We sell lifting gear to machine shops and small assembly plants, and customers keep asking for a light crane that reaches round machine frames.
We want a wall-mounted articulating jib crane: two horizontal lengths, each swinging by hand, with the customer's own hoist hung at the tip.

1. Rated load 113 kg (1112 N). Add 15% of it for the hoist and 25% for impact. Under that total, no stress above half of yield.
2. Reach is the trade's 8 ft size: 2438 mm from wall pivot to hook, within 10 mm.
3. The tip sinks no more than 20 mm under the rated load at full reach.
4. The inner length swings through 180 degrees on a flat wall. The outer length turns a full circle.
5. Both stay where they are left, loaded or empty. The outer one's holding force can be set, and its wearing pieces changed, with the crane hanging.
6. One hand moves the full load: 50 N at most at the hook.
7. Ceilings are low. The crane takes at most 1200 mm of wall height, and at most 450 mm from its top to the hook's seat.
8. Complete mass 100 kg at most, for lifting into place.
9. Each wall fixing takes two M16 or 5/8 in bolts, side by side, 70 mm apart. The hoist's hook needs a round eye of 38.1 mm, within 0.2.
10. Indoors, with grinding dust and oil mist. Service once a year with a grease gun. It hangs with its lowest point at least 2.5 m above the floor.
11. 300 a year, at a factory cost of 1,200 euros or less.
12. We have sawing, welding, sheet and plate work, turning, milling, grinding and painting. Regular suppliers cast, forge, mould plastics and rubber, heat-treat, galvanise and roll sections, and we buy catalogue bearings and fasteners.

## Design

**What the hook does to the wall**

The design load is 1112 × 1.4 = 1557 N. At 2438 mm it makes 3.8 kN m about the wall pivot, and the crane's own weight adds about 0.7, so I design for 4.5 kN m. About 2.4 kN hangs vertically. Half of yield is the limit, and low friction matters as much as strength, because one hand must move all this.

**Two unequal lengths, the outer one underneath**

An outer arm above the boom loses at once: its hoist would strike the boom before a full circle. The arm therefore hangs below and passes under the boom.

Equal lengths of 1219 would carry the folded hook into the wall pivot. I make the boom 1397 and the arm 1041 between centres. Folded back, the eye plate clears the corner gusset's flange by about 11. An arm over about 1058 would touch it. A long diagonal brace would also block the arm, so the corner gets a short gusset, 165 by 134, with a flange on its free edge.

The boom stands on an 830 hinge spacing along an upright mast. Each hinge takes 4.5 / 0.83 = 5.4 kN. Half the spacing would double that, and the 1200 height limit leaves little room for more.

**A tube that lies along the wall**

Boom and mast are S355 hollow section, 140 deep, 120 wide, 5 thick. The pivot stands 62 from the wall and the boom's side 60 from its centreline, so the boom lies parallel to a flat wall with 2 to spare. A 140 square tube would need the pivot 10 further out.

At the upper hinge the mast sees 4.5 kN m / 101 cm³ = 45 MPa, so stiffness governs. At rated load the arm bends 1112 × 1041³ / (3 × 210,000 × 1.97 million) = 1.0 mm. By the same method the boom adds about 2.4 and the mast 1.2 at the tip. Using the arm's 90 square tube throughout would raise the total from about 5 to 14, leaving little of the 20 for hinges and joints, and the knuckle's 102 housing would not fit through it. Walls of 8 in boom and mast would add about 25 kg and break the 100 kg limit.

The 140 × 120 section is rolled to order, about 13 t a year. Stock 120 square would be easier to buy but gives up about 30% of the stiffness.

**Wall hinges: plain bushes around a clamped sleeve**

Cost decides here. Taper bearings at the wall would turn more freely, but oiled bronze bushes on a 20 pivot are enough: drag is 2 × 5400 × 0.1 × 0.010 = 11 N m, plus about 3 from the thrust washers. That drag also holds the boom. With the hinges plumb within 0.5 over 830, drift is 4500 × 0.5 / 830 = 2.7 N m.

A bare bolt as pivot would pinch the legs when tightened. Instead, a 42CrMo4 sleeve passes through both legs of a bent S355 channel and stands out of their milled seats by 0.2. An M12 bolt clamps it solid between washers without bending the legs, and the bracket keeps 2 of end play. The sleeve carries the shear: 5400 / (2 × 187) = 14 MPa. Bending between leg and bush adds 2700 × 18 / 647 = 75, and the bolt's clamping about 110; 42CrMo4 bought quenched and tempered yields at 750.

The channel's web is 10 thick. Between the wall bolts it bends at 2700 × 47.5 / 1417 = 91 MPa. A sleeve 0.5 too short to reach both seats would let the bolt spring the legs in with about 2.4 kN, and add 2400 × 57 / 1417 = 97 MPa for good.

With the boom swung aside, the hinge pulls 62 from the wall and tips the channel. One bolt then takes 5.4 × 0.062 / 0.090 = 3.7 kN, and its half of the web 1850 × 47.5 / 708 = 124 MPa. S235 would miss its limit of 117; S355 has 177.

**Buffers for a narrow post**

On a narrow post the boom can swing past the wall's plane. A 250 N push at the hook then gives 250 × 2.438 / 0.050 = 12 kN, which bare steel could leave to one hinge. Any site may run it hard, so polyurethane buffers 8 thick, screwed to both back plates, meet the channels 2 degrees past the wall and share the push. Each takes about 6.1 kN on 980 mm², or 6 MPa. How evenly they share is to be tested.

With the design load on as well, the upper sleeve pulls 5.4 + 6.1 = 11.5 kN, and the buffer pushes back 13 from the wall. The channel is tipped by 11.5 × 0.062 − 6.1 × 0.013 = 0.63 kN m. That puts 0.63 / 0.090 = 7.0 kN on one wall bolt and 3500 × 47.5 / 708 = 235 MPa in the web, which is all that S235 has and two thirds of S355's yield. The weight adds up to 2.8 kN, so each wall bolt must hold 10 kN.

**A knuckle inside the boom's depth**

Hanging the whole bearing housing under the boom would put 181 below it and bring the hook's seat to about 495 from the top. Passing it through both boom walls leaves only 35 below it, and the drop is 373.

The arm loads the knuckle with 1.7 kN m. Under the design load, plain bushes on the shaft's 60 and 40 seats would drag about 55 N m, or 53 N at the hook, which is over the hand-force limit of 50. I use two taper roller bearings, opposed so that their load centres lie about 157 apart. Each takes about 11 kN.

The shaft is welded through both arm walls. At its 60 seat the stress is 1.7 million / 21,200 = 80 MPa, and the 1 mm fillet there raises it about 2.5 times, to 200. S355 bar this thick yields at 325 and would miss its limit of 162. Quenched and tempered 25CrMo4 yields at 450 at this diameter; it costs more and needs preheating. At the 70 diameter by the upper weld the stress is 50. The cups are pressed in and the cones slide on, since the load stays still relative to the shaft. The arm can therefore be fitted and removed by hand.

**Holding the arm without tightening its bearings**

Rolling bearings let the arm drift. If the loaded axis leans 2.5 mm per metre, drift is 1557 × 1.041 × 0.0025 = 4 N m. Over-tightening the bearings would hold the arm but wear them.

Two brass pads press radially on the shaft between the bearings instead. Each has six disc springs giving about 970 N, so drag is 2 × 970 × 0.12 × 0.029 = 6.8 N m. The springs make one turn of the M20 × 1.5 bolt a gentle setting. The bolts face the boom's nose, where two 45 ports admit a socket. Pad and springs come out the same way.

**Keeping dust out and grease moving**

Grease enters just above a lip seal, rises through both bearings and over the brake track, and collects under the top cap. An acetal ring on the arm shields the seal with a gap of 2. Top and bottom caps cover the shaft's ends.

**Making 300 a year**

No piece repays a die or mould. Flat plates are laser-cut in 5, 6, 8 and 10. Tubes are sawn, with knuckle holes milled. Round pieces, including the acetal caps, are turned from bar. Buffers are cut from polyurethane strip and drilled. Closing plates sit 4 inside the tube edges, so a corner fillet fills the step.

Welding pulls bores out of line, so the housing's seats and the hinge tubes' bores are finished afterwards. Bending does the same to the channels, so their pivot holes and the seats around them are finished last, in one clamping. Bearings, bushes, seal, springs, nipples and most fasteners are bought.

**Order of assembly**

1. Weld the brackets, then the boom frame. Finish its bores and threads.
2. Preheat the shaft to about 200 °C, and weld shaft, tail plate and eye to the arm. Paint, with seats and threads masked.
3. Press in bushes, bearing cups and seal, with the lower cone behind the seal.
4. Put the dust ring on the shaft, slide the shaft up, and set and lock the nut.
5. Fit caps, buffers, pads, springs and brake bolts, then grease.
6. Bolt the channels to the wall, plumb. Lift the crane in, slide in the thrust washers, and fit sleeves and bolts.

**Check against the brief**

- Reach: met, 2438 nominal.
- Half of yield: met, by estimate, in the sections worked above. It isn't shown for the welds, which have to be worked out before release, those between shaft and arm first. The shaft's 1 mm fillet peaks near 200 MPa, against a limit of 450 / 2 = 225. The plain sections worked above pass under the load alone, the channel web being lowest with a factor of 355 / 124 = 2.9 when the crane is swung aside. Whether the sleeve creeps in the legs' holes is to be tested. Fillet, welds and channels, also with the crane swung aside, are to be tested.
- Sag: to be tested. The tubes give about 5 of the 20.
- Swing: met, 180 degrees on a wall that is flat within the 2 mm of clearance, and 184 between the buffers on a post up to 150 wide. The arm turns 360, with a hoist that stands out less than 136 from its hook.
- Staying put: to be tested, since it rests on friction and plumb mounting.
- Setting and pad changes while hanging: met, through the nose.
- Hand force: to be tested. Even the full-reach hinge drag of 14 N m, taken at the folded lever of 0.356 m, gives 40 N.
- Wall height: met, 1074. Top to hook's seat: met, 373.
- Mass: met, about 86 kg.
- Wall bolts and eye: met, 17.5 holes 70 apart and a 38.1 eye.
- Dust and yearly greasing: provided for; sealing to be tested.
- Mounting height: it keeps the pinch points out of reach, so there are no guards.
- Volume: the processes suit 300 a year, but the hours per crane have yet to be set against the shop's capacity. Cost: not costed; parts and hours must be priced against the 1,200 euros. Laser-cut plate, bar work and plain wall bushes serve it; the special tube and the shaft's alloy steel work against it.

Two weak spots remain. On a flat wall the ends of swing are bare contact, since the boom meets the wall before the buffers meet the channels. Whether the buyer accepts that, or wants the pivot further out to make room for a pad, is still to be asked. On a post wider than about 150 the mast strikes the post's edge, and a 250 N push at the hook gives up to 250 × 2.438 / 0.080 = 7.6 kN there, which one hinge may take alone. No crane is released for such a post without buffered stops that share the push between both hinges; these aren't in the model yet. Also, the folded eye passes 136 from the mast, so a bulky hoist cannot go through. That stays open: the buyer must say which hoists have to pass, and a larger one needs a shorter arm and a longer boom.

design.py (build123d, millimetres) builds the pieces and their assembly, and ends with product, the parts list, where each made piece names the folder of its shop programs. Its other words: bodies: what moves as one, the first standing still; joins: how the copies of a body hold; joints: a tree, each at 0 in the pose drawn; holds_by: the pair that keeps a setting, or hand, or load; stops: copies that meet at the end of a range; order: each copy with the way it comes from, and how far; show: about six seconds of the product at work; stands: false if it is held, hung or bolted down; mounted: what a wall, door or bench holds; carries: the load of its use; yearly: how many are made in a year; spec: the ratings, loads, sizes and flows of such a product.

FILE: design.py
"""Wall-mounted articulating jib crane, 113 kg (250 lb) at 2438 mm (8 ft)."""
from math import asin, atan2, cos, degrees, hypot, radians, sin, tan

from build123d import *


# Layout: the wall pivot is the z axis
# z = 0 is the foot of the mast, which hangs 2.5 m or more above the floor, out of reach
BOOM_REACH, ARM_REACH = 1397, 1041
HEIGHT = 1050
ARM_GAP = 45
ARM_ANGLE = 15
DESIGN_LOAD = 1557  # N: 250 lb, with 15 % for the hoist and 25 % for impact
HAND = 250  # N: a hard push at the eye, with the boom on its stop

# Tubes and plates
BOOM, BOOM_W, ARM = 140, 120, 90  # hollow sections; that of boom and mast is rolled to order, to lie along a flat wall
WALL = 5
CORNER = 7.5  # corner radius of the tubes
THIN, PLATE, THICK = 5, 8, 10
NOSE, TAIL = 65, 55  # tube beyond the knuckle's axis
LEDGE = 4  # a plate leaves this much of a tube's end bare, and a corner fillet fills the step
FIT_UP = 0.3  # play of a round piece that is welded into a hole
VENT, VENT_X = 6, 100
GUSSET_L, GUSSET_ANGLE = 165, 39
GUSSET_SNIPE = 8  # clears the weld between boom and mast
GUSSET_FLANGE_W, GUSSET_FLANGE_T = BOOM_W, 6  # full width, so that it bears on the tubes' side walls
EYE_HOLE = 38.1  # 1.5 in hole for the hoist's hook
EYE_DROP, EYE_R, EYE_SHOULDER = 100, 32, 70
EDGE = 1  # chamfer on machined edges
LEAD, LEAD_L = 1, 1.5  # lead-in of a seat, on the diameter and along it

# Wall hinges
HINGE_SPACING, HINGE_DROP = 830, 100
BACK_PLATE_H, STAND_OFF = 210, 70
BRACKET_H, FLANGE_W = 80, 48
PIVOT_TUBE_D = 36
CHANNEL_H, CHANNEL_W, CHANNEL_BACK, CHANNEL_NOSE = 105, 120, 62, 35
CHANNEL_TIP_W, CHANNEL_TIP_R, CHANNEL_TAPER_X = 70, 15, 20
BEND_R = 16  # least inside radius in this plate, bent across its rolling direction
WALL_HOLE, WALL_HOLE_PITCH = 17.5, 70  # ISO 273 holes for M16 or 5/8 in wall bolts
PIVOT, PIVOT_L, PIVOT_THREAD_L = 12, 130, 36  # DIN 931, tightened to 50 N m
PIVOT_HOLE, SLEEVE_D, SLEEVE_BORE = 20, 19.85, 12.5  # H7/c9: the sleeve goes through both legs and takes the shear
LEG_SEAT_D, LEG_SEAT = 30, 1  # milled into the legs after bending, which leaves their height too rough for the sleeve
SLEEVE_PROUD = 0.2  # the sleeve stands out of the seats by this much, so that the washers clamp it and leave the legs unbent
BUSH_BORE, BUSH_D, BUSH_L, BUSH_FIT = 20, 24, 20, 0.045  # s7 bush in an H7 seat
THRUST_BORE, THRUST_D, THRUST_T = 20.2, 36, 3
WASHER_T = 2.5  # plain and lock washers; the split spring ring is drawn closed and flat
NIPPLE = 6  # DIN 71412 port
BUFFER_H, BUFFER_W, BUFFER_T, BUFFER_PITCH = 110, 26, 8, 30  # end the swing on a post; their screws face the channel's open side

# Knuckle: heights count from the top of the boom
HOUSING_D, COLLAR_H = 102, 35
NECK_D, NECK_H = 90, 6  # ends under the lock nut, which a hook spanner reaches
LOWER_BORE, LOWER_D, LOWER_T, LOWER_CUP_T = 60, 85, 17, 14  # ISO 355 32912
UPPER_BORE, UPPER_D, UPPER_T, UPPER_CUP_T = 40, 68, 19, 14.5  # ISO 355 32008 X
# As in a wheel hub, the load goes round the cups and stands still on the cones: the cups are tight, the cones slide on
LOWER_SEAT, UPPER_SEAT = LOWER_D - 0.04, UPPER_D - 0.04  # P7
LOWER_JOURNAL, UPPER_JOURNAL = LOWER_BORE - 0.02, UPPER_BORE - 0.02  # g6
LOWER_SEAT_Z, UPPER_SEAT_Z = -139, -13  # shoulders of the cups
HOUSING_BORE, CAGE_D, CAGE_H = 62, 79, 5
SEAL_D, SEAL_T, SEAL_FIT, SEAL_Z = 90, 10, 0.2, -164  # DIN 3760 70 x 90 x 10 in an H8 seat, and its shoulder
GREASE_Z, GREASE_ANGLE = -159, 60  # grease enters over the seal, passes both bearings and leaves under the cap
SHAFT_D, SHAFT_TOP, STUB_D, SHAFT_STUB = 70, 19, 60, 5
SHOULDER_D = 66  # the seal's lip is led on from here
TRACK_D, TRACK_TIP_D = 58, 48  # the brake's track; its taper centres the lower cone
SEAT_OVERRUN, SHAFT_FILLET, SHAFT_CHAMFER = 3, 1, 1.5
NUT_PITCH, NUT_T, TAB_T = 1.5, 9, 1.25  # M40 x 1.5 for a KM 8 nut and MB 8 washer
RELIEF_D, RELIEF_W = 37.6, 3
KEYWAY_W, KEYWAY_FLOOR = 7, 17
CENTRE_D = 8.1  # DIN 332 D centre in the shaft's top
# Two drag brakes lie in radial bores between the bearings, and are set and renewed through the nose plate
BRAKE_ANGLE, BRAKE_Z, BRAKE_PORT = 180, (-45, -95), 45  # the ports pass a socket for the jam nuts
BRAKE, BRAKE_PITCH, BRAKE_L, BRAKE_TAP_DEPTH = 20, 1.5, 23, 12
BRAKE_FLATS, BRAKE_HEAD, BRAKE_NECK_D, BRAKE_NECK_L = 22, 6, 17.7, 3
PAD_D, PAD_T, STEM_D, STEM_L = 18.4, 6, 8, 18  # the stem carries the springs, and the pad is drawn out by it
STEM_HOLE, STEM_HOLE_L = 8.2, 15  # guides the stem for as long as the bolt is in its thread
DISCS, DISC_D, DISC_BORE, DISC_T = 6, 16, 8.2, 0.9  # DIN 2093 A 16 in series behind each pad
DISC_H = 1  # pressed from a free height of 1.25 to about 970 N by one turn of the bolt
SPOT_D, SPOT_R = 36, 49  # seats of the jam nuts
CAP_D, CAP_H = 110, 24
RING_D, RING_H = 97, 8  # stays clear of the collar on the tallest arm tube
BEAD = 5  # room for the fillet welds of shaft and housing
SLIP = 0.5  # play of the dust ring on the shaft
CAP_GAP = 2  # the caps are screwed to the shaft's ends and stand clear of the welded tubes
BOTTOM_CAP_D, BOTTOM_CAP_H = 74, 10
CAP_SCREW, CAP_HOLE, CAP_SINK, CAP_TAP_DEPTH, CAP_DRILL, CAP_DRILL_DEPTH = 5, 5.5, 11.2, 14, 4.2, 18

# Sizes that follow
MAST_BACK = -STAND_OFF - THICK
MAST_X = MAST_BACK - BOOM / 2
MAST_L = HEIGHT - BOOM - THIN
BOOM_ROOT = BOOM_REACH + MAST_BACK
ARM_TIP = ARM_REACH - PLATE / 2
ARM_TOP = -BOOM - ARM_GAP
HOUSING_BOTTOM = -BOOM - COLLAR_H
SHAFT_BOTTOM = ARM_TOP - ARM - SHAFT_STUB
STUB_Z = ARM_TOP - ARM + WALL
SHOULDER_Z, CUP_FACE_Z = LOWER_SEAT_Z - LOWER_T, LOWER_SEAT_Z - LOWER_CUP_T
LAND_Z = SHOULDER_Z - (SHAFT_D - SHOULDER_D) * LEAD_L / LEAD
TRACK_FROM, TRACK_TO = LOWER_SEAT_Z + SEAT_OVERRUN, UPPER_SEAT_Z - SEAT_OVERRUN
TRACK_TAPER = (TRACK_D - TRACK_TIP_D) * LEAD_L / LEAD
TAB_Z = UPPER_SEAT_Z + UPPER_T
RELIEF_Z = TAB_Z - RELIEF_W
GUSSET_H = GUSSET_L * tan(radians(GUSSET_ANGLE))
GUSSET_EDGE = hypot(GUSSET_L, GUSSET_H)
HINGE_Z = (HEIGHT - HINGE_DROP, HEIGHT - HINGE_DROP - HINGE_SPACING)
LEG_Z = THICK - CHANNEL_H / 2
BRACKET_Z = LEG_Z + THRUST_T
CLAMP_H = CHANNEL_H - 2 * LEG_SEAT
SLEEVE_L = CLAMP_H + SLEEVE_PROUD
SLEEVE_Z = -CLAMP_H / 2 - SLEEVE_PROUD
WASHER_Z = SLEEVE_Z - WASHER_T
BACK_PLATE_Z = HINGE_DROP - LEDGE - BACK_PLATE_H / 2
BUFFER_FACE, BUFFER_EDGE = STAND_OFF - BUFFER_T, BOOM_W / 2 - LEDGE
BUFFER_Y = BUFFER_EDGE - BUFFER_W / 2
PAD_BORE = BRAKE - BRAKE_PITCH
PAD_BACK = TRACK_D / 2 + PAD_T
BRAKE_R = PAD_BACK + DISCS * DISC_H + BRAKE_L
# The boom swings 184 degrees on a post up to 150 wide, until the buffers meet the channels, and 180 on a flat wall.
# Stops for less swing are an option that is welded on to suit the site
SWING = 180 - degrees(atan2(BUFFER_EDGE, BUFFER_FACE) + asin(CHANNEL_W / 2 / hypot(BUFFER_EDGE, BUFFER_FACE)))

# Turned outlines as (diameter, height), each from its open end
UPPER_ROOM = [(UPPER_SEAT + LEAD, NECK_H), (UPPER_SEAT, NECK_H - LEAD_L), (UPPER_SEAT, UPPER_SEAT_Z), (HOUSING_BORE, UPPER_SEAT_Z)]
LOWER_ROOM = [(SEAL_D + LEAD, HOUSING_BOTTOM), (SEAL_D, HOUSING_BOTTOM + LEAD_L), (SEAL_D, SEAL_Z), (LOWER_SEAT + LEAD, SEAL_Z),
              (LOWER_SEAT + LEAD, CUP_FACE_Z - LEAD_L), (LOWER_SEAT, CUP_FACE_Z), (LOWER_SEAT, LOWER_SEAT_Z), (CAGE_D, LOWER_SEAT_Z),
              (CAGE_D, LOWER_SEAT_Z + CAGE_H), (HOUSING_BORE, LOWER_SEAT_Z + CAGE_H)]
TRACK = [(TRACK_TIP_D, TRACK_TO), (TRACK_D, TRACK_TO - TRACK_TAPER), (TRACK_D, TRACK_FROM + TRACK_TAPER)]
STUB = [(STUB_D - 2 * SHAFT_CHAMFER, SHAFT_BOTTOM), (STUB_D, SHAFT_BOTTOM + SHAFT_CHAMFER), (STUB_D, STUB_Z), (SHAFT_D, STUB_Z)]
SLEEVE_END = [(SLEEVE_D - 2 * LEAD, 0), (SLEEVE_D, 2 * LEAD_L)]

UP = (Align.CENTER, Align.CENTER, Align.MIN)
DOWN = (Align.CENTER, Align.CENTER, Align.MAX)


def radial(angle, r, z):
    """A place at radius r whose z axis points away from the upright axis."""
    return Rot(0, 0, angle) * Pos(r, 0, z) * Rot(0, 90, 0)


def rim(part, d, z):
    """The circular edges of diameter d at height z."""
    circles = part.edges().filter_by(GeomType.CIRCLE)
    return [e for e in circles if abs(e.radius - d / 2) + abs(e.arc_center.Z - z) < 0.001]


def box_tube(w, h, plane, length):
    with BuildPart() as tube:
        with BuildSketch(plane):
            RectangleRounded(w, h, CORNER)
            RectangleRounded(w - 2 * WALL, h - 2 * WALL, CORNER - WALL, mode=Mode.SUBTRACT)
        extrude(amount=length)
    return tube.part


def revolved(outline):
    with BuildPart() as part:
        with BuildSketch(Plane.XZ):
            Polygon(*[(d / 2, z) for d, z in outline], align=None)
        revolve()
    return part.part


def closing_plate(w, h, holes=()):
    """Closes a tube of w x h; holes are (diameter, x)."""
    with BuildPart() as plate:
        with BuildSketch():
            RectangleRounded(w - 2 * LEDGE, h - 2 * LEDGE, CORNER - LEDGE)
        extrude(amount=THIN)
        for d, x in holes:
            with Locations((x, 0)):
                Hole(d / 2)
    return plate.part


def end_cap(d, height, boss, seat):
    """Covers a welded boss, and is screwed to the shaft's end at the height seat."""
    with BuildPart() as cap:
        with Locations((0, 0, CAP_GAP)):
            Cylinder(d / 2, height - CAP_GAP, align=UP)
        chamfer(rim(cap, d, height), EDGE)
        Cylinder(boss / 2 + BEAD, seat, align=UP, mode=Mode.SUBTRACT)
        with Locations((0, 0, height)):
            CounterSinkHole(CAP_HOLE / 2, CAP_SINK / 2, counter_sink_angle=90)
    return cap.part


def ring(bore, outside, height):
    with BuildPart() as part:
        Cylinder(outside / 2, height, align=UP)
        Hole(bore / 2)
    return part.part


def make_wall_channel():
    with BuildPart() as channel:
        with BuildSketch(Plane.XZ) as section:
            with Locations((-CHANNEL_NOSE, 0)):
                depth = CHANNEL_NOSE + CHANNEL_BACK
                Rectangle(depth, CHANNEL_H, align=(Align.MIN, Align.CENTER))
                Rectangle(depth - THICK, CHANNEL_H - 2 * THICK, align=(Align.MIN, Align.CENTER), mode=Mode.SUBTRACT)
            fillet(section.vertices().group_by(Axis.X)[1], BEND_R)
            fillet(section.vertices().group_by(Axis.X)[-1], BEND_R + THICK)
        extrude(amount=CHANNEL_W / 2, both=True)
        with BuildSketch() as plan:
            half = [(-CHANNEL_NOSE, CHANNEL_TIP_W / 2), (CHANNEL_TAPER_X, CHANNEL_W / 2), (CHANNEL_BACK, CHANNEL_W / 2)]
            Polygon(*[(x, -y) for x, y in half], *reversed(half), align=None)
            fillet(plan.vertices().group_by(Axis.X)[0], CHANNEL_TIP_R)
        extrude(amount=CHANNEL_H, both=True, mode=Mode.INTERSECT)
        Hole(PIVOT_HOLE / 2)
        with Locations(Pos(0, 0, CLAMP_H / 2), Pos(0, 0, -CLAMP_H / 2) * Rot(180, 0, 0)):
            Cylinder(LEG_SEAT_D / 2, THICK, align=UP, mode=Mode.SUBTRACT)
        with Locations(Plane.YZ.offset(CHANNEL_BACK)), GridLocations(WALL_HOLE_PITCH, 0, 2, 1):
            Hole(WALL_HOLE / 2, THICK)
    return channel.part


def make_back_plate():
    with BuildPart() as plate:
        Box(BACK_PLATE_H, BOOM_W - 2 * LEDGE, THICK, align=UP)
        with Locations((BACK_PLATE_Z, 0)), GridLocations(BUFFER_PITCH, 2 * BUFFER_Y, 2, 2):
            Hole(CAP_SCREW / 2)
    return plate.part


def make_buffer():
    with BuildPart() as block:
        Box(BUFFER_H, BUFFER_W, BUFFER_T, align=UP)
        with Locations((0, 0, BUFFER_T)), GridLocations(BUFFER_PITCH, 0, 2, 1):
            CounterSinkHole(CAP_HOLE / 2, CAP_SINK / 2, counter_sink_angle=90)
    return block.part


def make_bracket_flange():
    with BuildPart() as flange:
        with BuildSketch():
            Rectangle(STAND_OFF, FLANGE_W, align=(Align.MAX, Align.CENTER))
            Circle(FLANGE_W / 2)
        extrude(amount=PLATE)
        Hole((PIVOT_TUBE_D + FIT_UP) / 2)
    return flange.part


def make_bracket_web():
    with BuildPart() as web:
        Box(STAND_OFF - PIVOT_TUBE_D / 2, BRACKET_H - 2 * PLATE, PLATE, align=Align.MIN)
    return web.part


def make_pivot_tube():
    with BuildPart() as tube:
        add(ring(BUSH_D, PIVOT_TUBE_D, BRACKET_H))
        chamfer(rim(tube, PIVOT_TUBE_D, 0) + rim(tube, PIVOT_TUBE_D, BRACKET_H), EDGE)
        with Locations(Pos(), Pos(0, 0, BRACKET_H) * Rot(180, 0, 0)):
            Cone((BUSH_D + LEAD) / 2, BUSH_D / 2, LEAD_L, align=UP, mode=Mode.SUBTRACT)
        with Locations(radial(90, 0, BRACKET_H / 2)):
            Cylinder(NIPPLE / 2, PIVOT_TUBE_D, align=UP, mode=Mode.SUBTRACT)
    return tube.part


def make_pivot_sleeve():
    far_end = [(d, SLEEVE_L - z) for d, z in reversed(SLEEVE_END)]
    return revolved([(SLEEVE_BORE, 0), *SLEEVE_END, *far_end, (SLEEVE_BORE, SLEEVE_L)])


def make_mast():
    return box_tube(BOOM, BOOM_W, Plane.XY, MAST_L)


def make_boom():
    with BuildPart() as boom:
        add(box_tube(BOOM_W, BOOM, Plane.YZ.offset(-NOSE), NOSE + BOOM_ROOT))
        Cylinder((NECK_D + FIT_UP) / 2, BOOM, align=UP, mode=Mode.SUBTRACT)
        Cylinder((HOUSING_D + FIT_UP) / 2, BOOM, align=DOWN, mode=Mode.SUBTRACT)
        with Locations((VENT_X, 0)):
            Cylinder(VENT / 2, BOOM, align=DOWN, mode=Mode.SUBTRACT)
    return boom.part


def make_nose_plate():
    return closing_plate(BOOM, BOOM_W, [(BRAKE_PORT, z + BOOM / 2) for z in BRAKE_Z])


def make_foot_plate():
    return closing_plate(BOOM, BOOM_W, [(VENT, 0)])


def make_tail_plate():
    return closing_plate(ARM, ARM)


def make_gusset():
    with BuildPart() as gusset:
        with BuildSketch():
            Polygon((GUSSET_SNIPE, 0), (GUSSET_L, 0), (0, GUSSET_H), (0, GUSSET_SNIPE), align=None)
        extrude(amount=PLATE)
    return gusset.part


def make_gusset_flange():
    t, slope = GUSSET_FLANGE_T, GUSSET_H / GUSSET_L
    with BuildPart() as flange:
        with BuildSketch(Plane.XZ):
            Polygon((0, 0), (-t / slope, -t), (GUSSET_EDGE + t * slope, -t), (GUSSET_EDGE, 0), align=None)
        extrude(amount=GUSSET_FLANGE_W / 2, both=True)
    return flange.part


def make_housing():
    with BuildPart() as housing:
        with Locations((0, 0, -WALL)):
            Cylinder(HOUSING_D / 2, -WALL - HOUSING_BOTTOM, align=DOWN)
            Cylinder(NECK_D / 2, WALL + NECK_H, align=UP)
        chamfer(rim(housing, HOUSING_D, HOUSING_BOTTOM) + rim(housing, NECK_D, NECK_H), EDGE)
        add(revolved([(0, HOUSING_BOTTOM), *LOWER_ROOM, *reversed(UPPER_ROOM), (0, NECK_H)]), mode=Mode.SUBTRACT)
        with Locations(*[radial(BRAKE_ANGLE, SPOT_R, z) for z in BRAKE_Z]):
            Cylinder(SPOT_D / 2, WALL, align=UP, mode=Mode.SUBTRACT)
            Hole(BRAKE / 2, BRAKE_TAP_DEPTH)
            Hole(PAD_BORE / 2, SPOT_R)
        with Locations(radial(GREASE_ANGLE, 0, GREASE_Z)):
            Cylinder(NIPPLE / 2, HOUSING_D, align=UP, mode=Mode.SUBTRACT)
    return housing.part


def make_arm():
    with BuildPart() as arm:
        add(box_tube(ARM, ARM, Plane.YZ.offset(-ARM_TIP), ARM_TIP + TAIL))
        Cylinder((SHAFT_D + FIT_UP) / 2, ARM, align=UP, mode=Mode.SUBTRACT)
        Cylinder((STUB_D + FIT_UP) / 2, ARM, align=DOWN, mode=Mode.SUBTRACT)
        with Locations((-VENT_X, 0)):
            Cylinder(VENT / 2, ARM, align=DOWN, mode=Mode.SUBTRACT)
    return arm.part


def make_load_eye():
    rise, side = EYE_DROP - EYE_SHOULDER, ARM / 2 - LEDGE
    lean = atan2(side, rise) - asin(EYE_R / hypot(rise, side))
    half = [(EYE_R * cos(lean), -EYE_R * sin(lean)), (side, rise), (side, EYE_DROP + side)]
    outline = half + [(-x, y) for x, y in reversed(half)]
    with BuildPart() as eye:
        with BuildSketch() as blank:
            with BuildLine():
                Polyline(outline)
                ThreePointArc(outline[-1], (0, -EYE_R), outline[0])
            make_face()
            fillet(blank.vertices().group_by(Axis.Y)[1], EYE_R)
            fillet(blank.vertices().group_by(Axis.Y)[-1], CORNER - LEDGE)
        extrude(amount=PLATE)
        Hole(EYE_HOLE / 2)
        chamfer(rim(eye, EYE_HOLE, 0) + rim(eye, EYE_HOLE, PLATE), EDGE)
    return eye.part


def make_shaft():
    with BuildPart() as shaft:
        add(revolved([(0, SHAFT_BOTTOM), *STUB, (SHAFT_D, LAND_Z), (SHOULDER_D, SHOULDER_Z),
                      (LOWER_JOURNAL, SHOULDER_Z), (LOWER_JOURNAL, TRACK_FROM), *reversed(TRACK),
                      (UPPER_JOURNAL, TRACK_TO), (UPPER_JOURNAL, RELIEF_Z), (RELIEF_D, RELIEF_Z), (RELIEF_D, TAB_Z),
                      (UPPER_BORE, TAB_Z), (UPPER_BORE, SHAFT_TOP), (0, SHAFT_TOP)]))
        fillet(rim(shaft, LOWER_JOURNAL, SHOULDER_Z) + rim(shaft, UPPER_JOURNAL, TRACK_TO), SHAFT_FILLET)
        chamfer(rim(shaft, UPPER_BORE, SHAFT_TOP), SHAFT_CHAMFER)
        with Locations(Pos(0, 0, SHAFT_TOP), Pos(0, 0, SHAFT_BOTTOM) * Rot(180, 0, 0)):
            Hole(CAP_DRILL / 2, CAP_DRILL_DEPTH)
            Hole(CAP_SCREW / 2, CAP_TAP_DEPTH)
        with Locations((0, 0, SHAFT_TOP)):
            CounterSinkHole(CAP_SCREW / 2, CENTRE_D / 2, CAP_TAP_DEPTH, counter_sink_angle=60)
        with BuildSketch(Plane.YZ.offset(KEYWAY_FLOOR)):
            SlotCenterPoint((0, SHAFT_TOP), (0, TAB_Z), KEYWAY_W)
        extrude(amount=KEYWAY_W, mode=Mode.SUBTRACT)
    return shaft.part


def make_brake_pad():
    with BuildPart() as pad:
        with Locations((0, 0, PAD_T)):
            Cylinder(PAD_D / 2, 2 * PAD_T, align=DOWN)
            Cylinder(STEM_D / 2, STEM_L, align=UP)
        chamfer(rim(pad, STEM_D, PAD_T + STEM_L), EDGE)
        with Locations((0, 0, -TRACK_D / 2)):  # the face is hollowed to the shaft
            Cylinder(TRACK_D / 2, 2 * PAD_D, rotation=(0, 90, 0), mode=Mode.SUBTRACT)
    return pad.part


def make_brake_bolt():
    with BuildPart() as bolt:
        with BuildSketch():
            RegularPolygon(BRAKE_FLATS / 2, 6, major_radius=False)
        extrude(amount=BRAKE_HEAD)
        Cylinder(BRAKE_NECK_D / 2, BRAKE_NECK_L, align=DOWN)
        with Locations((0, 0, -BRAKE_L)):
            Cylinder(BRAKE / 2, BRAKE_L - BRAKE_NECK_L, align=UP)
            Cylinder(STEM_HOLE / 2, STEM_HOLE_L, align=UP, mode=Mode.SUBTRACT)
        chamfer(rim(bolt, BRAKE, -BRAKE_L), EDGE)
    return bolt.part


def make_top_cap():
    return end_cap(CAP_D, CAP_H, NECK_D, SHAFT_TOP)


def make_dust_ring():
    bore = SHAFT_D + SLIP
    with BuildPart() as cover:
        add(ring(bore, RING_D, RING_H))
        chamfer(rim(cover, bore, 0), BEAD)
    return cover.part


def make_bottom_cap():
    return end_cap(BOTTOM_CAP_D, BOTTOM_CAP_H, STUB_D, SHAFT_STUB)


# Bought parts, to their catalogue sizes
def hexagon(flats, height):
    with BuildPart() as head:
        with BuildSketch():
            RegularPolygon(flats / 2, 6, major_radius=False)
        extrude(amount=height)
        with BuildSketch(Plane.XZ):
            r, c = flats / 2, flats / 10
            Polygon((0, 0), (r - 0.2, 0), (r + c, c / 2), (r + c, height - c / 2), (r - 0.2, height), (0, height), align=None)
        revolve(mode=Mode.INTERSECT)
    return head.part


def make_bolt(d, length, flats, head):
    with BuildPart() as bolt:
        add(hexagon(flats, head))
        Cylinder(d / 2, length, align=DOWN)
        chamfer(rim(bolt, d, -length), 0.6)
    return bolt.part


def make_nut(d, flats, height):
    with BuildPart() as nut:
        add(hexagon(flats, height))
        Hole(d / 2)
    return nut.part


def make_cap_screw():
    with BuildPart() as screw:
        Cylinder(CAP_SCREW / 2, 16, align=DOWN)
        Cone(CAP_SCREW / 2, CAP_SINK / 2, (CAP_SINK - CAP_SCREW) / 2, align=DOWN)
        with BuildSketch():
            RegularPolygon(1.5, 6, major_radius=False)
        extrude(amount=-2, mode=Mode.SUBTRACT)
    return screw.part


def make_grease_nipple():
    with BuildPart() as nipple:
        add(make_bolt(NIPPLE, 5.5, 7, 3))
        Cylinder(2.2, 7, align=UP)
        with Locations((0, 0, 7.5)):
            Sphere(3.25)
        Hole(1)
    return nipple.part


def make_bearing(bore, outside, width, cup_width):
    # The cup's back face lies on z = 0; cone, rollers and cage are one solid
    section = (outside - bore) / 2
    race, slope = outside / 2 - 0.4 * section, tan(radians(15))
    with BuildPart() as cup:
        Cylinder(outside / 2, cup_width, align=UP)
        Cone(race, race + cup_width * slope, cup_width, align=UP, mode=Mode.SUBTRACT)
        chamfer(rim(cup, outside, 0), 1)
    with BuildPart() as cone:
        Cone(race, race + cup_width * slope, cup_width, align=UP)
        Cylinder((bore + section) / 2, width, align=UP)
        Hole(bore / 2)
        chamfer(rim(cone, bore, width), 1)
    return cup.part, cone.part


def make_disc_spring():
    inner, outer, top = DISC_BORE / 2, DISC_D / 2, DISC_H / 2
    with BuildPart() as spring:
        with BuildSketch(Plane.XZ):
            Polygon((inner, top), (inner, top - DISC_T), (outer, -top), (outer, DISC_T - top), align=None)
        revolve()
    return spring.part


def make_lip_seal():
    # The lip is drawn as stretched over the shaft, without its garter spring
    case, back, lip = SEAL_D + SEAL_FIT, 2, SEAL_T - 1
    return revolved([(SHAFT_D + 3, 0), (case, 0), (case, SEAL_T), (SEAL_D - 4, SEAL_T), (SEAL_D - 4, back),
                     (SHAFT_D + 6, back), (SHAFT_D + 6, lip), (SHAFT_D, lip), (SHAFT_D, lip - 2)])


def make_lock_nut():
    with BuildPart() as nut:
        add(ring(UPPER_BORE, 58, NUT_T))
        with PolarLocations(29, 4):
            Box(5, 6, NUT_T, align=UP, mode=Mode.SUBTRACT)
    return nut.part


def make_tab_washer():
    with BuildPart() as washer:
        add(ring(UPPER_BORE + 0.1, 50, TAB_T))
        with Locations(*PolarLocations(27.5, 13).locations[1:]):
            Box(7, 5.8, TAB_T, align=UP)
        with Locations((17.5, 0)):
            Box(10, 5.8, TAB_T, align=(Align.MIN, Align.CENTER, Align.MIN))  # lies in the keyway
        with Locations((26.6, 0)):
            Box(TAB_T, 5.8, 5, align=(Align.MIN, Align.CENTER, Align.MIN))  # bent into a slot of the nut
    return washer.part


KNUCKLE = Pos(-BOOM_REACH, 0, HEIGHT)
SWUNG = KNUCKLE * Rot(0, 0, ARM_ANGLE)
ARM_AXIS = SWUNG * Pos(0, 0, ARM_TOP - ARM / 2)
KNEE = Pos(MAST_BACK - BOOM, 0, HEIGHT - BOOM)
HINGES = [Pos(0, 0, z) for z in HINGE_Z]
BRACKETS = [h * Pos(0, 0, BRACKET_Z) for h in HINGES]
GREASE_PORTS = [*[b * radial(90, PIVOT_TUBE_D / 2, BRACKET_H / 2) for b in BRACKETS],
                KNUCKLE * radial(GREASE_ANGLE, HOUSING_D / 2, GREASE_Z)]
BUFFERS = [h * Pos(-STAND_OFF, y, 0) * Rot(0, 90, 0) for h in HINGES for y in (-BUFFER_Y, BUFFER_Y)]
CAP_SCREWS = [SWUNG * Pos(0, 0, ARM_TOP - ARM - BOTTOM_CAP_H) * Rot(180, 0, 0), SWUNG * Pos(0, 0, CAP_H),
              *[b * Pos(x, 0, BUFFER_T) for b in BUFFERS for x in (-BUFFER_PITCH / 2, BUFFER_PITCH / 2)]]

if __name__ == "__main__":
    channel, back_plate, flange, web = make_wall_channel(), make_back_plate(), make_bracket_flange(), make_bracket_web()
    pivot_tube, nipple, pad, cap_screw = make_pivot_tube(), make_grease_nipple(), make_brake_pad(), make_cap_screw()
    buffer = make_buffer()
    bush, thrust_washer = ring(BUSH_BORE, BUSH_D + BUSH_FIT, BUSH_L), ring(THRUST_BORE, THRUST_D, THRUST_T)
    pivot_bolt, pivot_nut = make_bolt(PIVOT, PIVOT_L, 18, 7.5), make_nut(PIVOT, 18, 10.8)
    sleeve, washer, lock_washer = make_pivot_sleeve(), ring(13, 24, WASHER_T), ring(12.2, 21.1, WASHER_T)
    brake_bolt, jam_nut, disc = make_brake_bolt(), make_nut(BRAKE, 30, 10), make_disc_spring()
    lower_cup, lower_cone = make_bearing(LOWER_BORE, LOWER_D, LOWER_T, LOWER_CUP_T)
    upper_cup, upper_cone = make_bearing(UPPER_BORE, UPPER_D, UPPER_T, UPPER_CUP_T)
    assembly = Compound(children=[
        *[h * channel for h in HINGES],  # Wall channel
        *[h * Pos(0, 0, LEG_Z) * thrust_washer for h in HINGES],  # Thrust washer
        *[h * Pos(0, 0, SLEEVE_Z) * sleeve for h in HINGES],  # Pivot sleeve
        *[h * Pos(0, 0, z) * washer for h in HINGES for z in (WASHER_Z, CLAMP_H / 2)],  # Washer
        *[h * Pos(0, 0, CLAMP_H / 2 + WASHER_T) * pivot_bolt for h in HINGES],  # Pivot bolt
        *[h * Pos(0, 0, WASHER_Z - WASHER_T) * lock_washer for h in HINGES],  # Lock washer
        *[h * Pos(0, 0, WASHER_Z - WASHER_T) * Rot(180, 0, 0) * pivot_nut for h in HINGES],  # Pivot nut
        *[h * Pos(MAST_BACK, 0, BACK_PLATE_Z) * Rot(0, 90, 0) * back_plate for h in HINGES],  # Back plate
        *[place * buffer for place in BUFFERS],  # Buffer
        *[b * Pos(0, 0, z) * flange for b in BRACKETS for z in (0, BRACKET_H - PLATE)],  # Bracket flange
        *[b * Pos(-STAND_OFF, PLATE / 2, PLATE) * Rot(90, 0, 0) * web for b in BRACKETS],  # Bracket web
        *[b * pivot_tube for b in BRACKETS],  # Pivot tube
        *[b * Pos(0, 0, z) * bush for b in BRACKETS for z in (0, BRACKET_H - BUSH_L)],  # Bush
        *[port * nipple for port in GREASE_PORTS],  # Grease nipple
        Pos(MAST_X, 0, THIN) * make_mast(),  # Mast-1
        Pos(MAST_X, 0, 0) * make_foot_plate(),  # Foot plate-1
        KNUCKLE * Pos(0, 0, -BOOM / 2) * make_boom(),  # Boom-1
        KNUCKLE * Pos(-NOSE, 0, -BOOM / 2) * Rot(0, -90, 0) * make_nose_plate(),  # Nose plate-1
        KNEE * Pos(0, PLATE / 2, 0) * Rot(90, 0, 180) * make_gusset(),  # Gusset-1
        KNEE * Pos(-GUSSET_L, 0, 0) * Rot(0, GUSSET_ANGLE, 0) * make_gusset_flange(),  # Gusset flange-1
        KNUCKLE * make_housing(),  # Housing-1
        KNUCKLE * Pos(0, 0, LOWER_SEAT_Z) * Rot(180, 0, 0) * lower_cup,  # Lower bearing cup-1
        KNUCKLE * Pos(0, 0, UPPER_SEAT_Z) * upper_cup,  # Upper bearing cup-1
        KNUCKLE * Pos(0, 0, SEAL_Z - SEAL_T) * make_lip_seal(),  # Lip seal-1
        *[KNUCKLE * radial(BRAKE_ANGLE, TRACK_D / 2, z) * pad for z in BRAKE_Z],  # Brake pad
        *[KNUCKLE * radial(BRAKE_ANGLE, PAD_BACK + (k + 0.5) * DISC_H, z) * Rot(180 * k, 0, 0) * disc
          for z in BRAKE_Z for k in range(DISCS)],  # Disc spring
        *[KNUCKLE * radial(BRAKE_ANGLE, BRAKE_R, z) * brake_bolt for z in BRAKE_Z],  # Brake bolt
        *[KNUCKLE * radial(BRAKE_ANGLE, SPOT_R, z) * jam_nut for z in BRAKE_Z],  # Jam nut
        ARM_AXIS * make_arm(),  # Arm-1
        ARM_AXIS * Pos(TAIL, 0, 0) * Rot(0, 90, 0) * make_tail_plate(),  # Tail plate-1
        ARM_AXIS * Pos(-ARM_TIP, 0, -EYE_DROP) * Rot(90, -90, 0) * make_load_eye(),  # Load eye-1
        SWUNG * make_shaft(),  # Shaft-1
        SWUNG * Pos(0, 0, ARM_TOP) * make_dust_ring(),  # Dust ring-1
        SWUNG * Pos(0, 0, LOWER_SEAT_Z) * Rot(180, 0, 0) * lower_cone,  # Lower bearing cone-1
        SWUNG * Pos(0, 0, UPPER_SEAT_Z) * upper_cone,  # Upper bearing cone-1
        SWUNG * Pos(0, 0, TAB_Z) * make_tab_washer(),  # Tab washer-1
        SWUNG * Pos(0, 0, TAB_Z + TAB_T) * make_lock_nut(),  # Lock nut-1
        SWUNG * make_top_cap(),  # Top cap-1
        SWUNG * Pos(0, 0, ARM_TOP - ARM) * Rot(180, 0, 0) * make_bottom_cap(),  # Bottom cap-1
        *[place * cap_screw for place in CAP_SCREWS],  # Cap screw
    ])

S235, S355, ACETAL, BRASS = "mild steel S235", "structural steel S355", "acetal (POM)", "brass C360"
ALLOY, FREE_CUTTING = "alloy steel 42CrMo4", "free-cutting steel 11SMnPb30"
SHAFT_STEEL = "alloy steel 25CrMo4 +QT"  # yields at 450 MPa at this diameter, and is preheated for welding
RUBBER = "polyurethane rubber 90 Shore A"
BLUE, BLACK = "#4650f5 paint", "black plastic"
ABOVE, BELOW, LEFT, RIGHT, BEHIND = [0, 0, 1], [0, 0, -1], [-1, 0, 0], [1, 0, 0], [0, 1, 0]


def made(material, finish, *names, **more):
    return {n: {"folder": n.lower().replace(" ", "_"), "material": material, "finish": finish, **more} for n in names}


def thread(male, d, pitch, start, end, places=(Pos(),)):
    return [{"male": male, "d": d, "pitch": pitch, "from": (p * Pos(0, 0, start)).position, "to": (p * Pos(0, 0, end)).position}
            for p in places]


def put(way, travel, *copies):
    return {"put": copies, "from": way, "travel": travel}


def outward(angle):
    return [cos(radians(angle)), sin(radians(angle)), 0]


def bracket_copies(n):
    return f"Back plate-{n}", f"Bracket web-{n}", f"Pivot tube-{n}", f"Bracket flange-{2 * n - 1}", f"Bracket flange-{2 * n}"


def bracket_welds(n):
    """The tube passes through both flanges and is welded to the web, clear of its thrust face."""
    plate, web, tube, *flanges = bracket_copies(n)
    return [(plate, "Mast-1"), (web, plate), (web, tube)] + [(f, other) for f in flanges for other in (plate, web)]


def bracket_group(n):
    plate, web, tube, lower, upper = bracket_copies(n)
    return {"group": f"bracket {n}", "steps": [
        {"put": [tube]}, put(LEFT, 30, web), put(BELOW, 30, lower), put(ABOVE, 30, upper), put(LEFT, 30, plate)]}


def discs(n):
    return [f"Disc spring-{(n - 1) * DISCS + k + 1}" for k in range(DISCS)]


def brake_steps(n):
    """The pad is turned until it lies on the shaft; the bolt goes one turn past first touch, and is locked."""
    return [put(LEFT, 50, copy) for copy in (f"Brake pad-{n}", *discs(n), f"@brake bolt {n}")]


def brake_bolt_group(n):
    return {"group": f"brake bolt {n}", "steps": [{"put": [f"Brake bolt-{n}"]}, put(RIGHT, 30, f"Jam nut-{n}")]}


# MIG fillets of 4, left as welded. Flare-bevel welds fill the tubes' round corners at the mast's sides and at the ends of
# the gusset flange; the upper back plate splices boom and mast behind. Beads are not drawn
WELDS = bracket_welds(1) + bracket_welds(2) + [
    ("Boom-1", "Mast-1"), ("Back plate-1", "Boom-1"), ("Foot plate-1", "Mast-1"), ("Nose plate-1", "Boom-1"),
    ("Gusset-1", "Boom-1"), ("Gusset-1", "Mast-1"), ("Housing-1", "Boom-1"),
    ("Gusset flange-1", "Gusset-1"), ("Gusset flange-1", "Boom-1"), ("Gusset flange-1", "Mast-1"),
    ("Shaft-1", "Arm-1"), ("Tail plate-1", "Arm-1"), ("Load eye-1", "Arm-1")]
PRESS_FITS = [
    ("Bush-1", "Pivot tube-1"), ("Bush-2", "Pivot tube-1"), ("Bush-3", "Pivot tube-2"), ("Bush-4", "Pivot tube-2"),
    ("Lower bearing cup-1", "Housing-1"), ("Upper bearing cup-1", "Housing-1"), ("Lip seal-1", "Housing-1")]
STEEL = {"material": "steel", "finish": "zinc steel"}
BARE = {"material": "steel", "finish": "steel"}
BRONZE = {"material": "sintered bronze", "finish": "bronze"}
LOWER_BEARING = {"bought": "tapered roller bearing 32912, 60 x 85 x 17", "material": "bearing steel 100Cr6", "finish": "steel"}
UPPER_BEARING = {"bought": "tapered roller bearing 32008 X, 40 x 68 x 19", "material": "bearing steel 100Cr6", "finish": "steel"}
HOOK = (ARM_AXIS * Pos(-ARM_REACH, 0, -EYE_DROP - EYE_HOLE / 2)).position
BUFFER_COPIES = [f"Buffer-{k + 1}" for k in range(len(BUFFERS))]
BUFFER_SCREWS = [f"Cap screw-{k + 1}" for k in range(2, len(CAP_SCREWS))]  # the first two hold the shaft's caps

product = {
    "name": "Wall-mounted articulating jib crane",
    "yearly": 300,
    "pieces": {
        **made(S235, BLUE, "Bracket flange", "Bracket web", "Gusset",
               "Nose plate", "Foot plate", "Tail plate", "Load eye"),
        **made(S355, BLUE, "Wall channel", "Mast", "Boom", "Arm", "Back plate", "Gusset flange",
               "Pivot tube"),  # seats, threads and all that runs in grease are masked and stay bare
        **made(SHAFT_STEEL, BLUE, "Shaft"),  # masked likewise
        **made(S355, BLUE, "Housing", threads=thread(False, BRAKE, BRAKE_PITCH, 0, -BRAKE_TAP_DEPTH,
                                                     [radial(BRAKE_ANGLE, SPOT_R, z) for z in BRAKE_Z])),
        **made(ACETAL, BLACK, "Top cap", "Dust ring", "Bottom cap"),
        **made(BRASS, "brass", "Brake pad"),
        **made(RUBBER, "black rubber", "Buffer"),
        **made(FREE_CUTTING, "zinc steel", "Brake bolt", threads=thread(True, BRAKE, BRAKE_PITCH, -BRAKE_NECK_L, -BRAKE_L)),
        **made(ALLOY, "steel", "Pivot sleeve"),
        "Disc spring": {"bought": "disc spring DIN 2093 A 16 x 8.2 x 0.9, free height 1.25", "material": "spring steel",
                        "finish": "blackened steel"},
        "Bush": {"bought": "oil-impregnated bronze bush 20 x 24 x 20", **BRONZE},
        "Thrust washer": {"bought": "oil-impregnated bronze thrust washer 20 x 36 x 3", **BRONZE},
        "Pivot bolt": {"bought": "hexagon bolt DIN 931 M12x130, class 8.8", **STEEL,
                       "threads": thread(True, PIVOT, 1.75, PIVOT_THREAD_L - PIVOT_L, -PIVOT_L)},
        "Washer": {"bought": "ISO7089 M12"},
        "Lock washer": {"bought": "lock washer DIN 127 B12", **STEEL},
        "Pivot nut": {"bought": "ISO4032 M12"},
        "Grease nipple": {"bought": "grease nipple DIN 71412 A M6x1", **STEEL, "threads": thread(True, NIPPLE, 1, 0, -5.5)},
        "Lower bearing cup": LOWER_BEARING, "Lower bearing cone": LOWER_BEARING,
        "Upper bearing cup": UPPER_BEARING, "Upper bearing cone": UPPER_BEARING,
        "Lip seal": {"bought": "shaft seal DIN 3760 A 70 x 90 x 10", "material": "rubber NBR", "finish": "black rubber"},
        "Tab washer": {"bought": "tab washer DIN 5406 MB 8", **BARE},
        "Lock nut": {"bought": "lock nut DIN 981 KM 8, M40x1.5", **BARE, "threads": thread(False, UPPER_BORE, NUT_PITCH, 0, NUT_T)},
        "Jam nut": {"bought": "ISO4035 M20x1.5"},
        "Cap screw": {"bought": "ISO10642 M5x16", "finish": "blackened steel"},
    },
    "bodies": {  # thrust washers and dust ring are captive, and may turn with either neighbour
        "wall": ["Wall channel-1", "Wall channel-2"],
        "boom": ["Mast-1", "Boom-1", "Foot plate-1", "Nose plate-1", "Gusset-1", "Gusset flange-1", "Housing-1",
                 *bracket_copies(1), *bracket_copies(2), "Bush-1", "Bush-2", "Bush-3", "Bush-4",
                 "Lower bearing cup-1", "Upper bearing cup-1", "Lip seal-1", "Grease nipple-3", *discs(1), *discs(2),
                 *BUFFER_COPIES, *BUFFER_SCREWS,
                 *[f"{name}-{n}" for name in ("Grease nipple", "Brake pad", "Brake bolt", "Jam nut") for n in (1, 2)]],
        "arm": ["Arm-1", "Tail plate-1", "Load eye-1", "Shaft-1", "Dust ring-1", "Lower bearing cone-1",
                "Upper bearing cone-1", "Tab washer-1", "Lock nut-1", "Top cap-1", "Bottom cap-1", "Cap screw-1", "Cap screw-2"],
    },
    "joins": [[*pair, "weld"] for pair in WELDS] + [[*pair, "press"] for pair in PRESS_FITS]
             + [["Dust ring-1", "Arm-1", "rests"]],
    "joints": [
        {"name": "swing", "type": "hinge", "on": "wall", "moves": "boom", "at": [0, 0, HINGE_Z[0]], "axis": ABOVE,
         "range": [-SWING, SWING]},  # the range on a narrow post; on a flat wall it is -90 to 90
        {"name": "knuckle", "type": "hinge", "on": "boom", "moves": "arm", "at": KNUCKLE.position, "axis": ABOVE,
         "holds_by": ["Brake pad-1", "Shaft-1"]},  # both pads drag, with about 7 N m together at a greased friction of 0.12
    ],
    "stops": [{"joint": "swing", "at": end, "between": [f"Buffer-{n}", f"Wall channel-{hinge}"]}
              for n, hinge, end in ((1, 1, SWING), (2, 1, -SWING), (3, 2, SWING), (4, 2, -SWING))],
    "order": [
        bracket_group(1), bracket_group(2), brake_bolt_group(1), brake_bolt_group(2),
        {"group": "arm", "steps": [
            {"put": ["Arm-1"]}, put(ABOVE, 120, "Shaft-1"),
            put(outward(ARM_ANGLE), 30, "Tail plate-1"), put(outward(ARM_ANGLE + 180), 30, "Load eye-1")]},
        {"group": "crane", "steps": [
            {"put": ["Boom-1"]}, put(BELOW, 180, "Housing-1"), put(LEFT, 30, "Nose plate-1"),
            put(BELOW, 30, "Mast-1"), put(BELOW, 30, "Foot plate-1"),
            put([-1, 0, -1], 30, "Gusset-1"), put([-1, 0, -1], 30, "Gusset flange-1"),
            put(RIGHT, 30, "@bracket 1"), put(RIGHT, 30, "@bracket 2"),
            # The weldments are bored, reamed, tapped and painted before anything else goes on
            put(BELOW, 30, "Bush-1", "Bush-3"), put(ABOVE, 30, "Bush-2", "Bush-4"),
            put(BEHIND, 20, "Grease nipple-1", "Grease nipple-2"), put(outward(GREASE_ANGLE), 20, "Grease nipple-3"),
            # Each cup is pressed in alone and its greased cone follows
            put(BELOW, 80, "Lower bearing cup-1", "Lower bearing cone-1"), put(BELOW, 50, "Lip seal-1"),
            put(ABOVE, 50, "Upper bearing cup-1", "Upper bearing cone-1"),
            put(BELOW, 20, "Dust ring-1"), put(BELOW, 230, "@arm"),  # the shaft slides through seal and cones by hand
            # The washer's tab is bent up only after the nut has been set
            put(ABOVE, 30, "Tab washer-1"), put(ABOVE, 30, "Lock nut-1"),
            put(ABOVE, 30, "Top cap-1"), put(BELOW, 20, "Bottom cap-1"),
            put(ABOVE, 30, "Cap screw-2"), put(BELOW, 30, "Cap screw-1"),  # with thread locker
            put(RIGHT, 30, *BUFFER_COPIES), put(RIGHT, 30, *BUFFER_SCREWS),  # likewise
            *brake_steps(1), *brake_steps(2)]},
        {"put": ["Wall channel-1", "Wall channel-2"]},  # on the installer's bolts, shimmed plumb within 0.5
        # The bare brackets enter the channels with 5 to spare, and the thrust washers slide in on the lower legs
        put(LEFT, 80, "@crane"), put(BEHIND, 80, "Thrust washer-1", "Thrust washer-2"),
        # Each sleeve goes in on its bolt and lines the holes up with its taper
        put(ABOVE, 110, "Pivot sleeve-1", "Pivot sleeve-2"), put(ABOVE, 20, "Washer-2", "Washer-4"),
        put(ABOVE, 140, "Pivot bolt-1", "Pivot bolt-2"), put(BELOW, 30, "Washer-1", "Washer-3"),
        put(BELOW, 30, "Lock washer-1", "Lock washer-2"), put(BELOW, 30, "Pivot nut-1", "Pivot nut-2"),
    ],
    "show": [
        {"move": {"swing": 50, "knuckle": -110}, "seconds": 1.5},
        {"move": {"swing": -55, "knuckle": 100}, "seconds": 2.5},
        {"move": {"swing": 0, "knuckle": 360}, "seconds": 2.5},
    ],
    "carries": [{"on": ["Load eye-1"], "newtons": DESIGN_LOAD}],
    "stands": False,
    "mounted": ["Wall channel-1", "Wall channel-2"],
    "spec": {
        "size": [2480, None, HEIGHT + CAP_H],
        "grams": 86000,
        "loads": [{"on": "Load eye-1", "newtons": DESIGN_LOAD, "way": BELOW, "at": HOOK},
                  {"joint": "swing", "newtons": HAND}],
        # Each channel has one pair of holes, 70 apart; the KM thread takes the crane's own nut
        "mates": [["Wall channel-1", "holes 70"], ["Wall channel-2", "holes 70"], ["Load eye-1", "hook eye 38.1"],
                  ["Shaft-1", "KM 8 thread"]],
    },
}
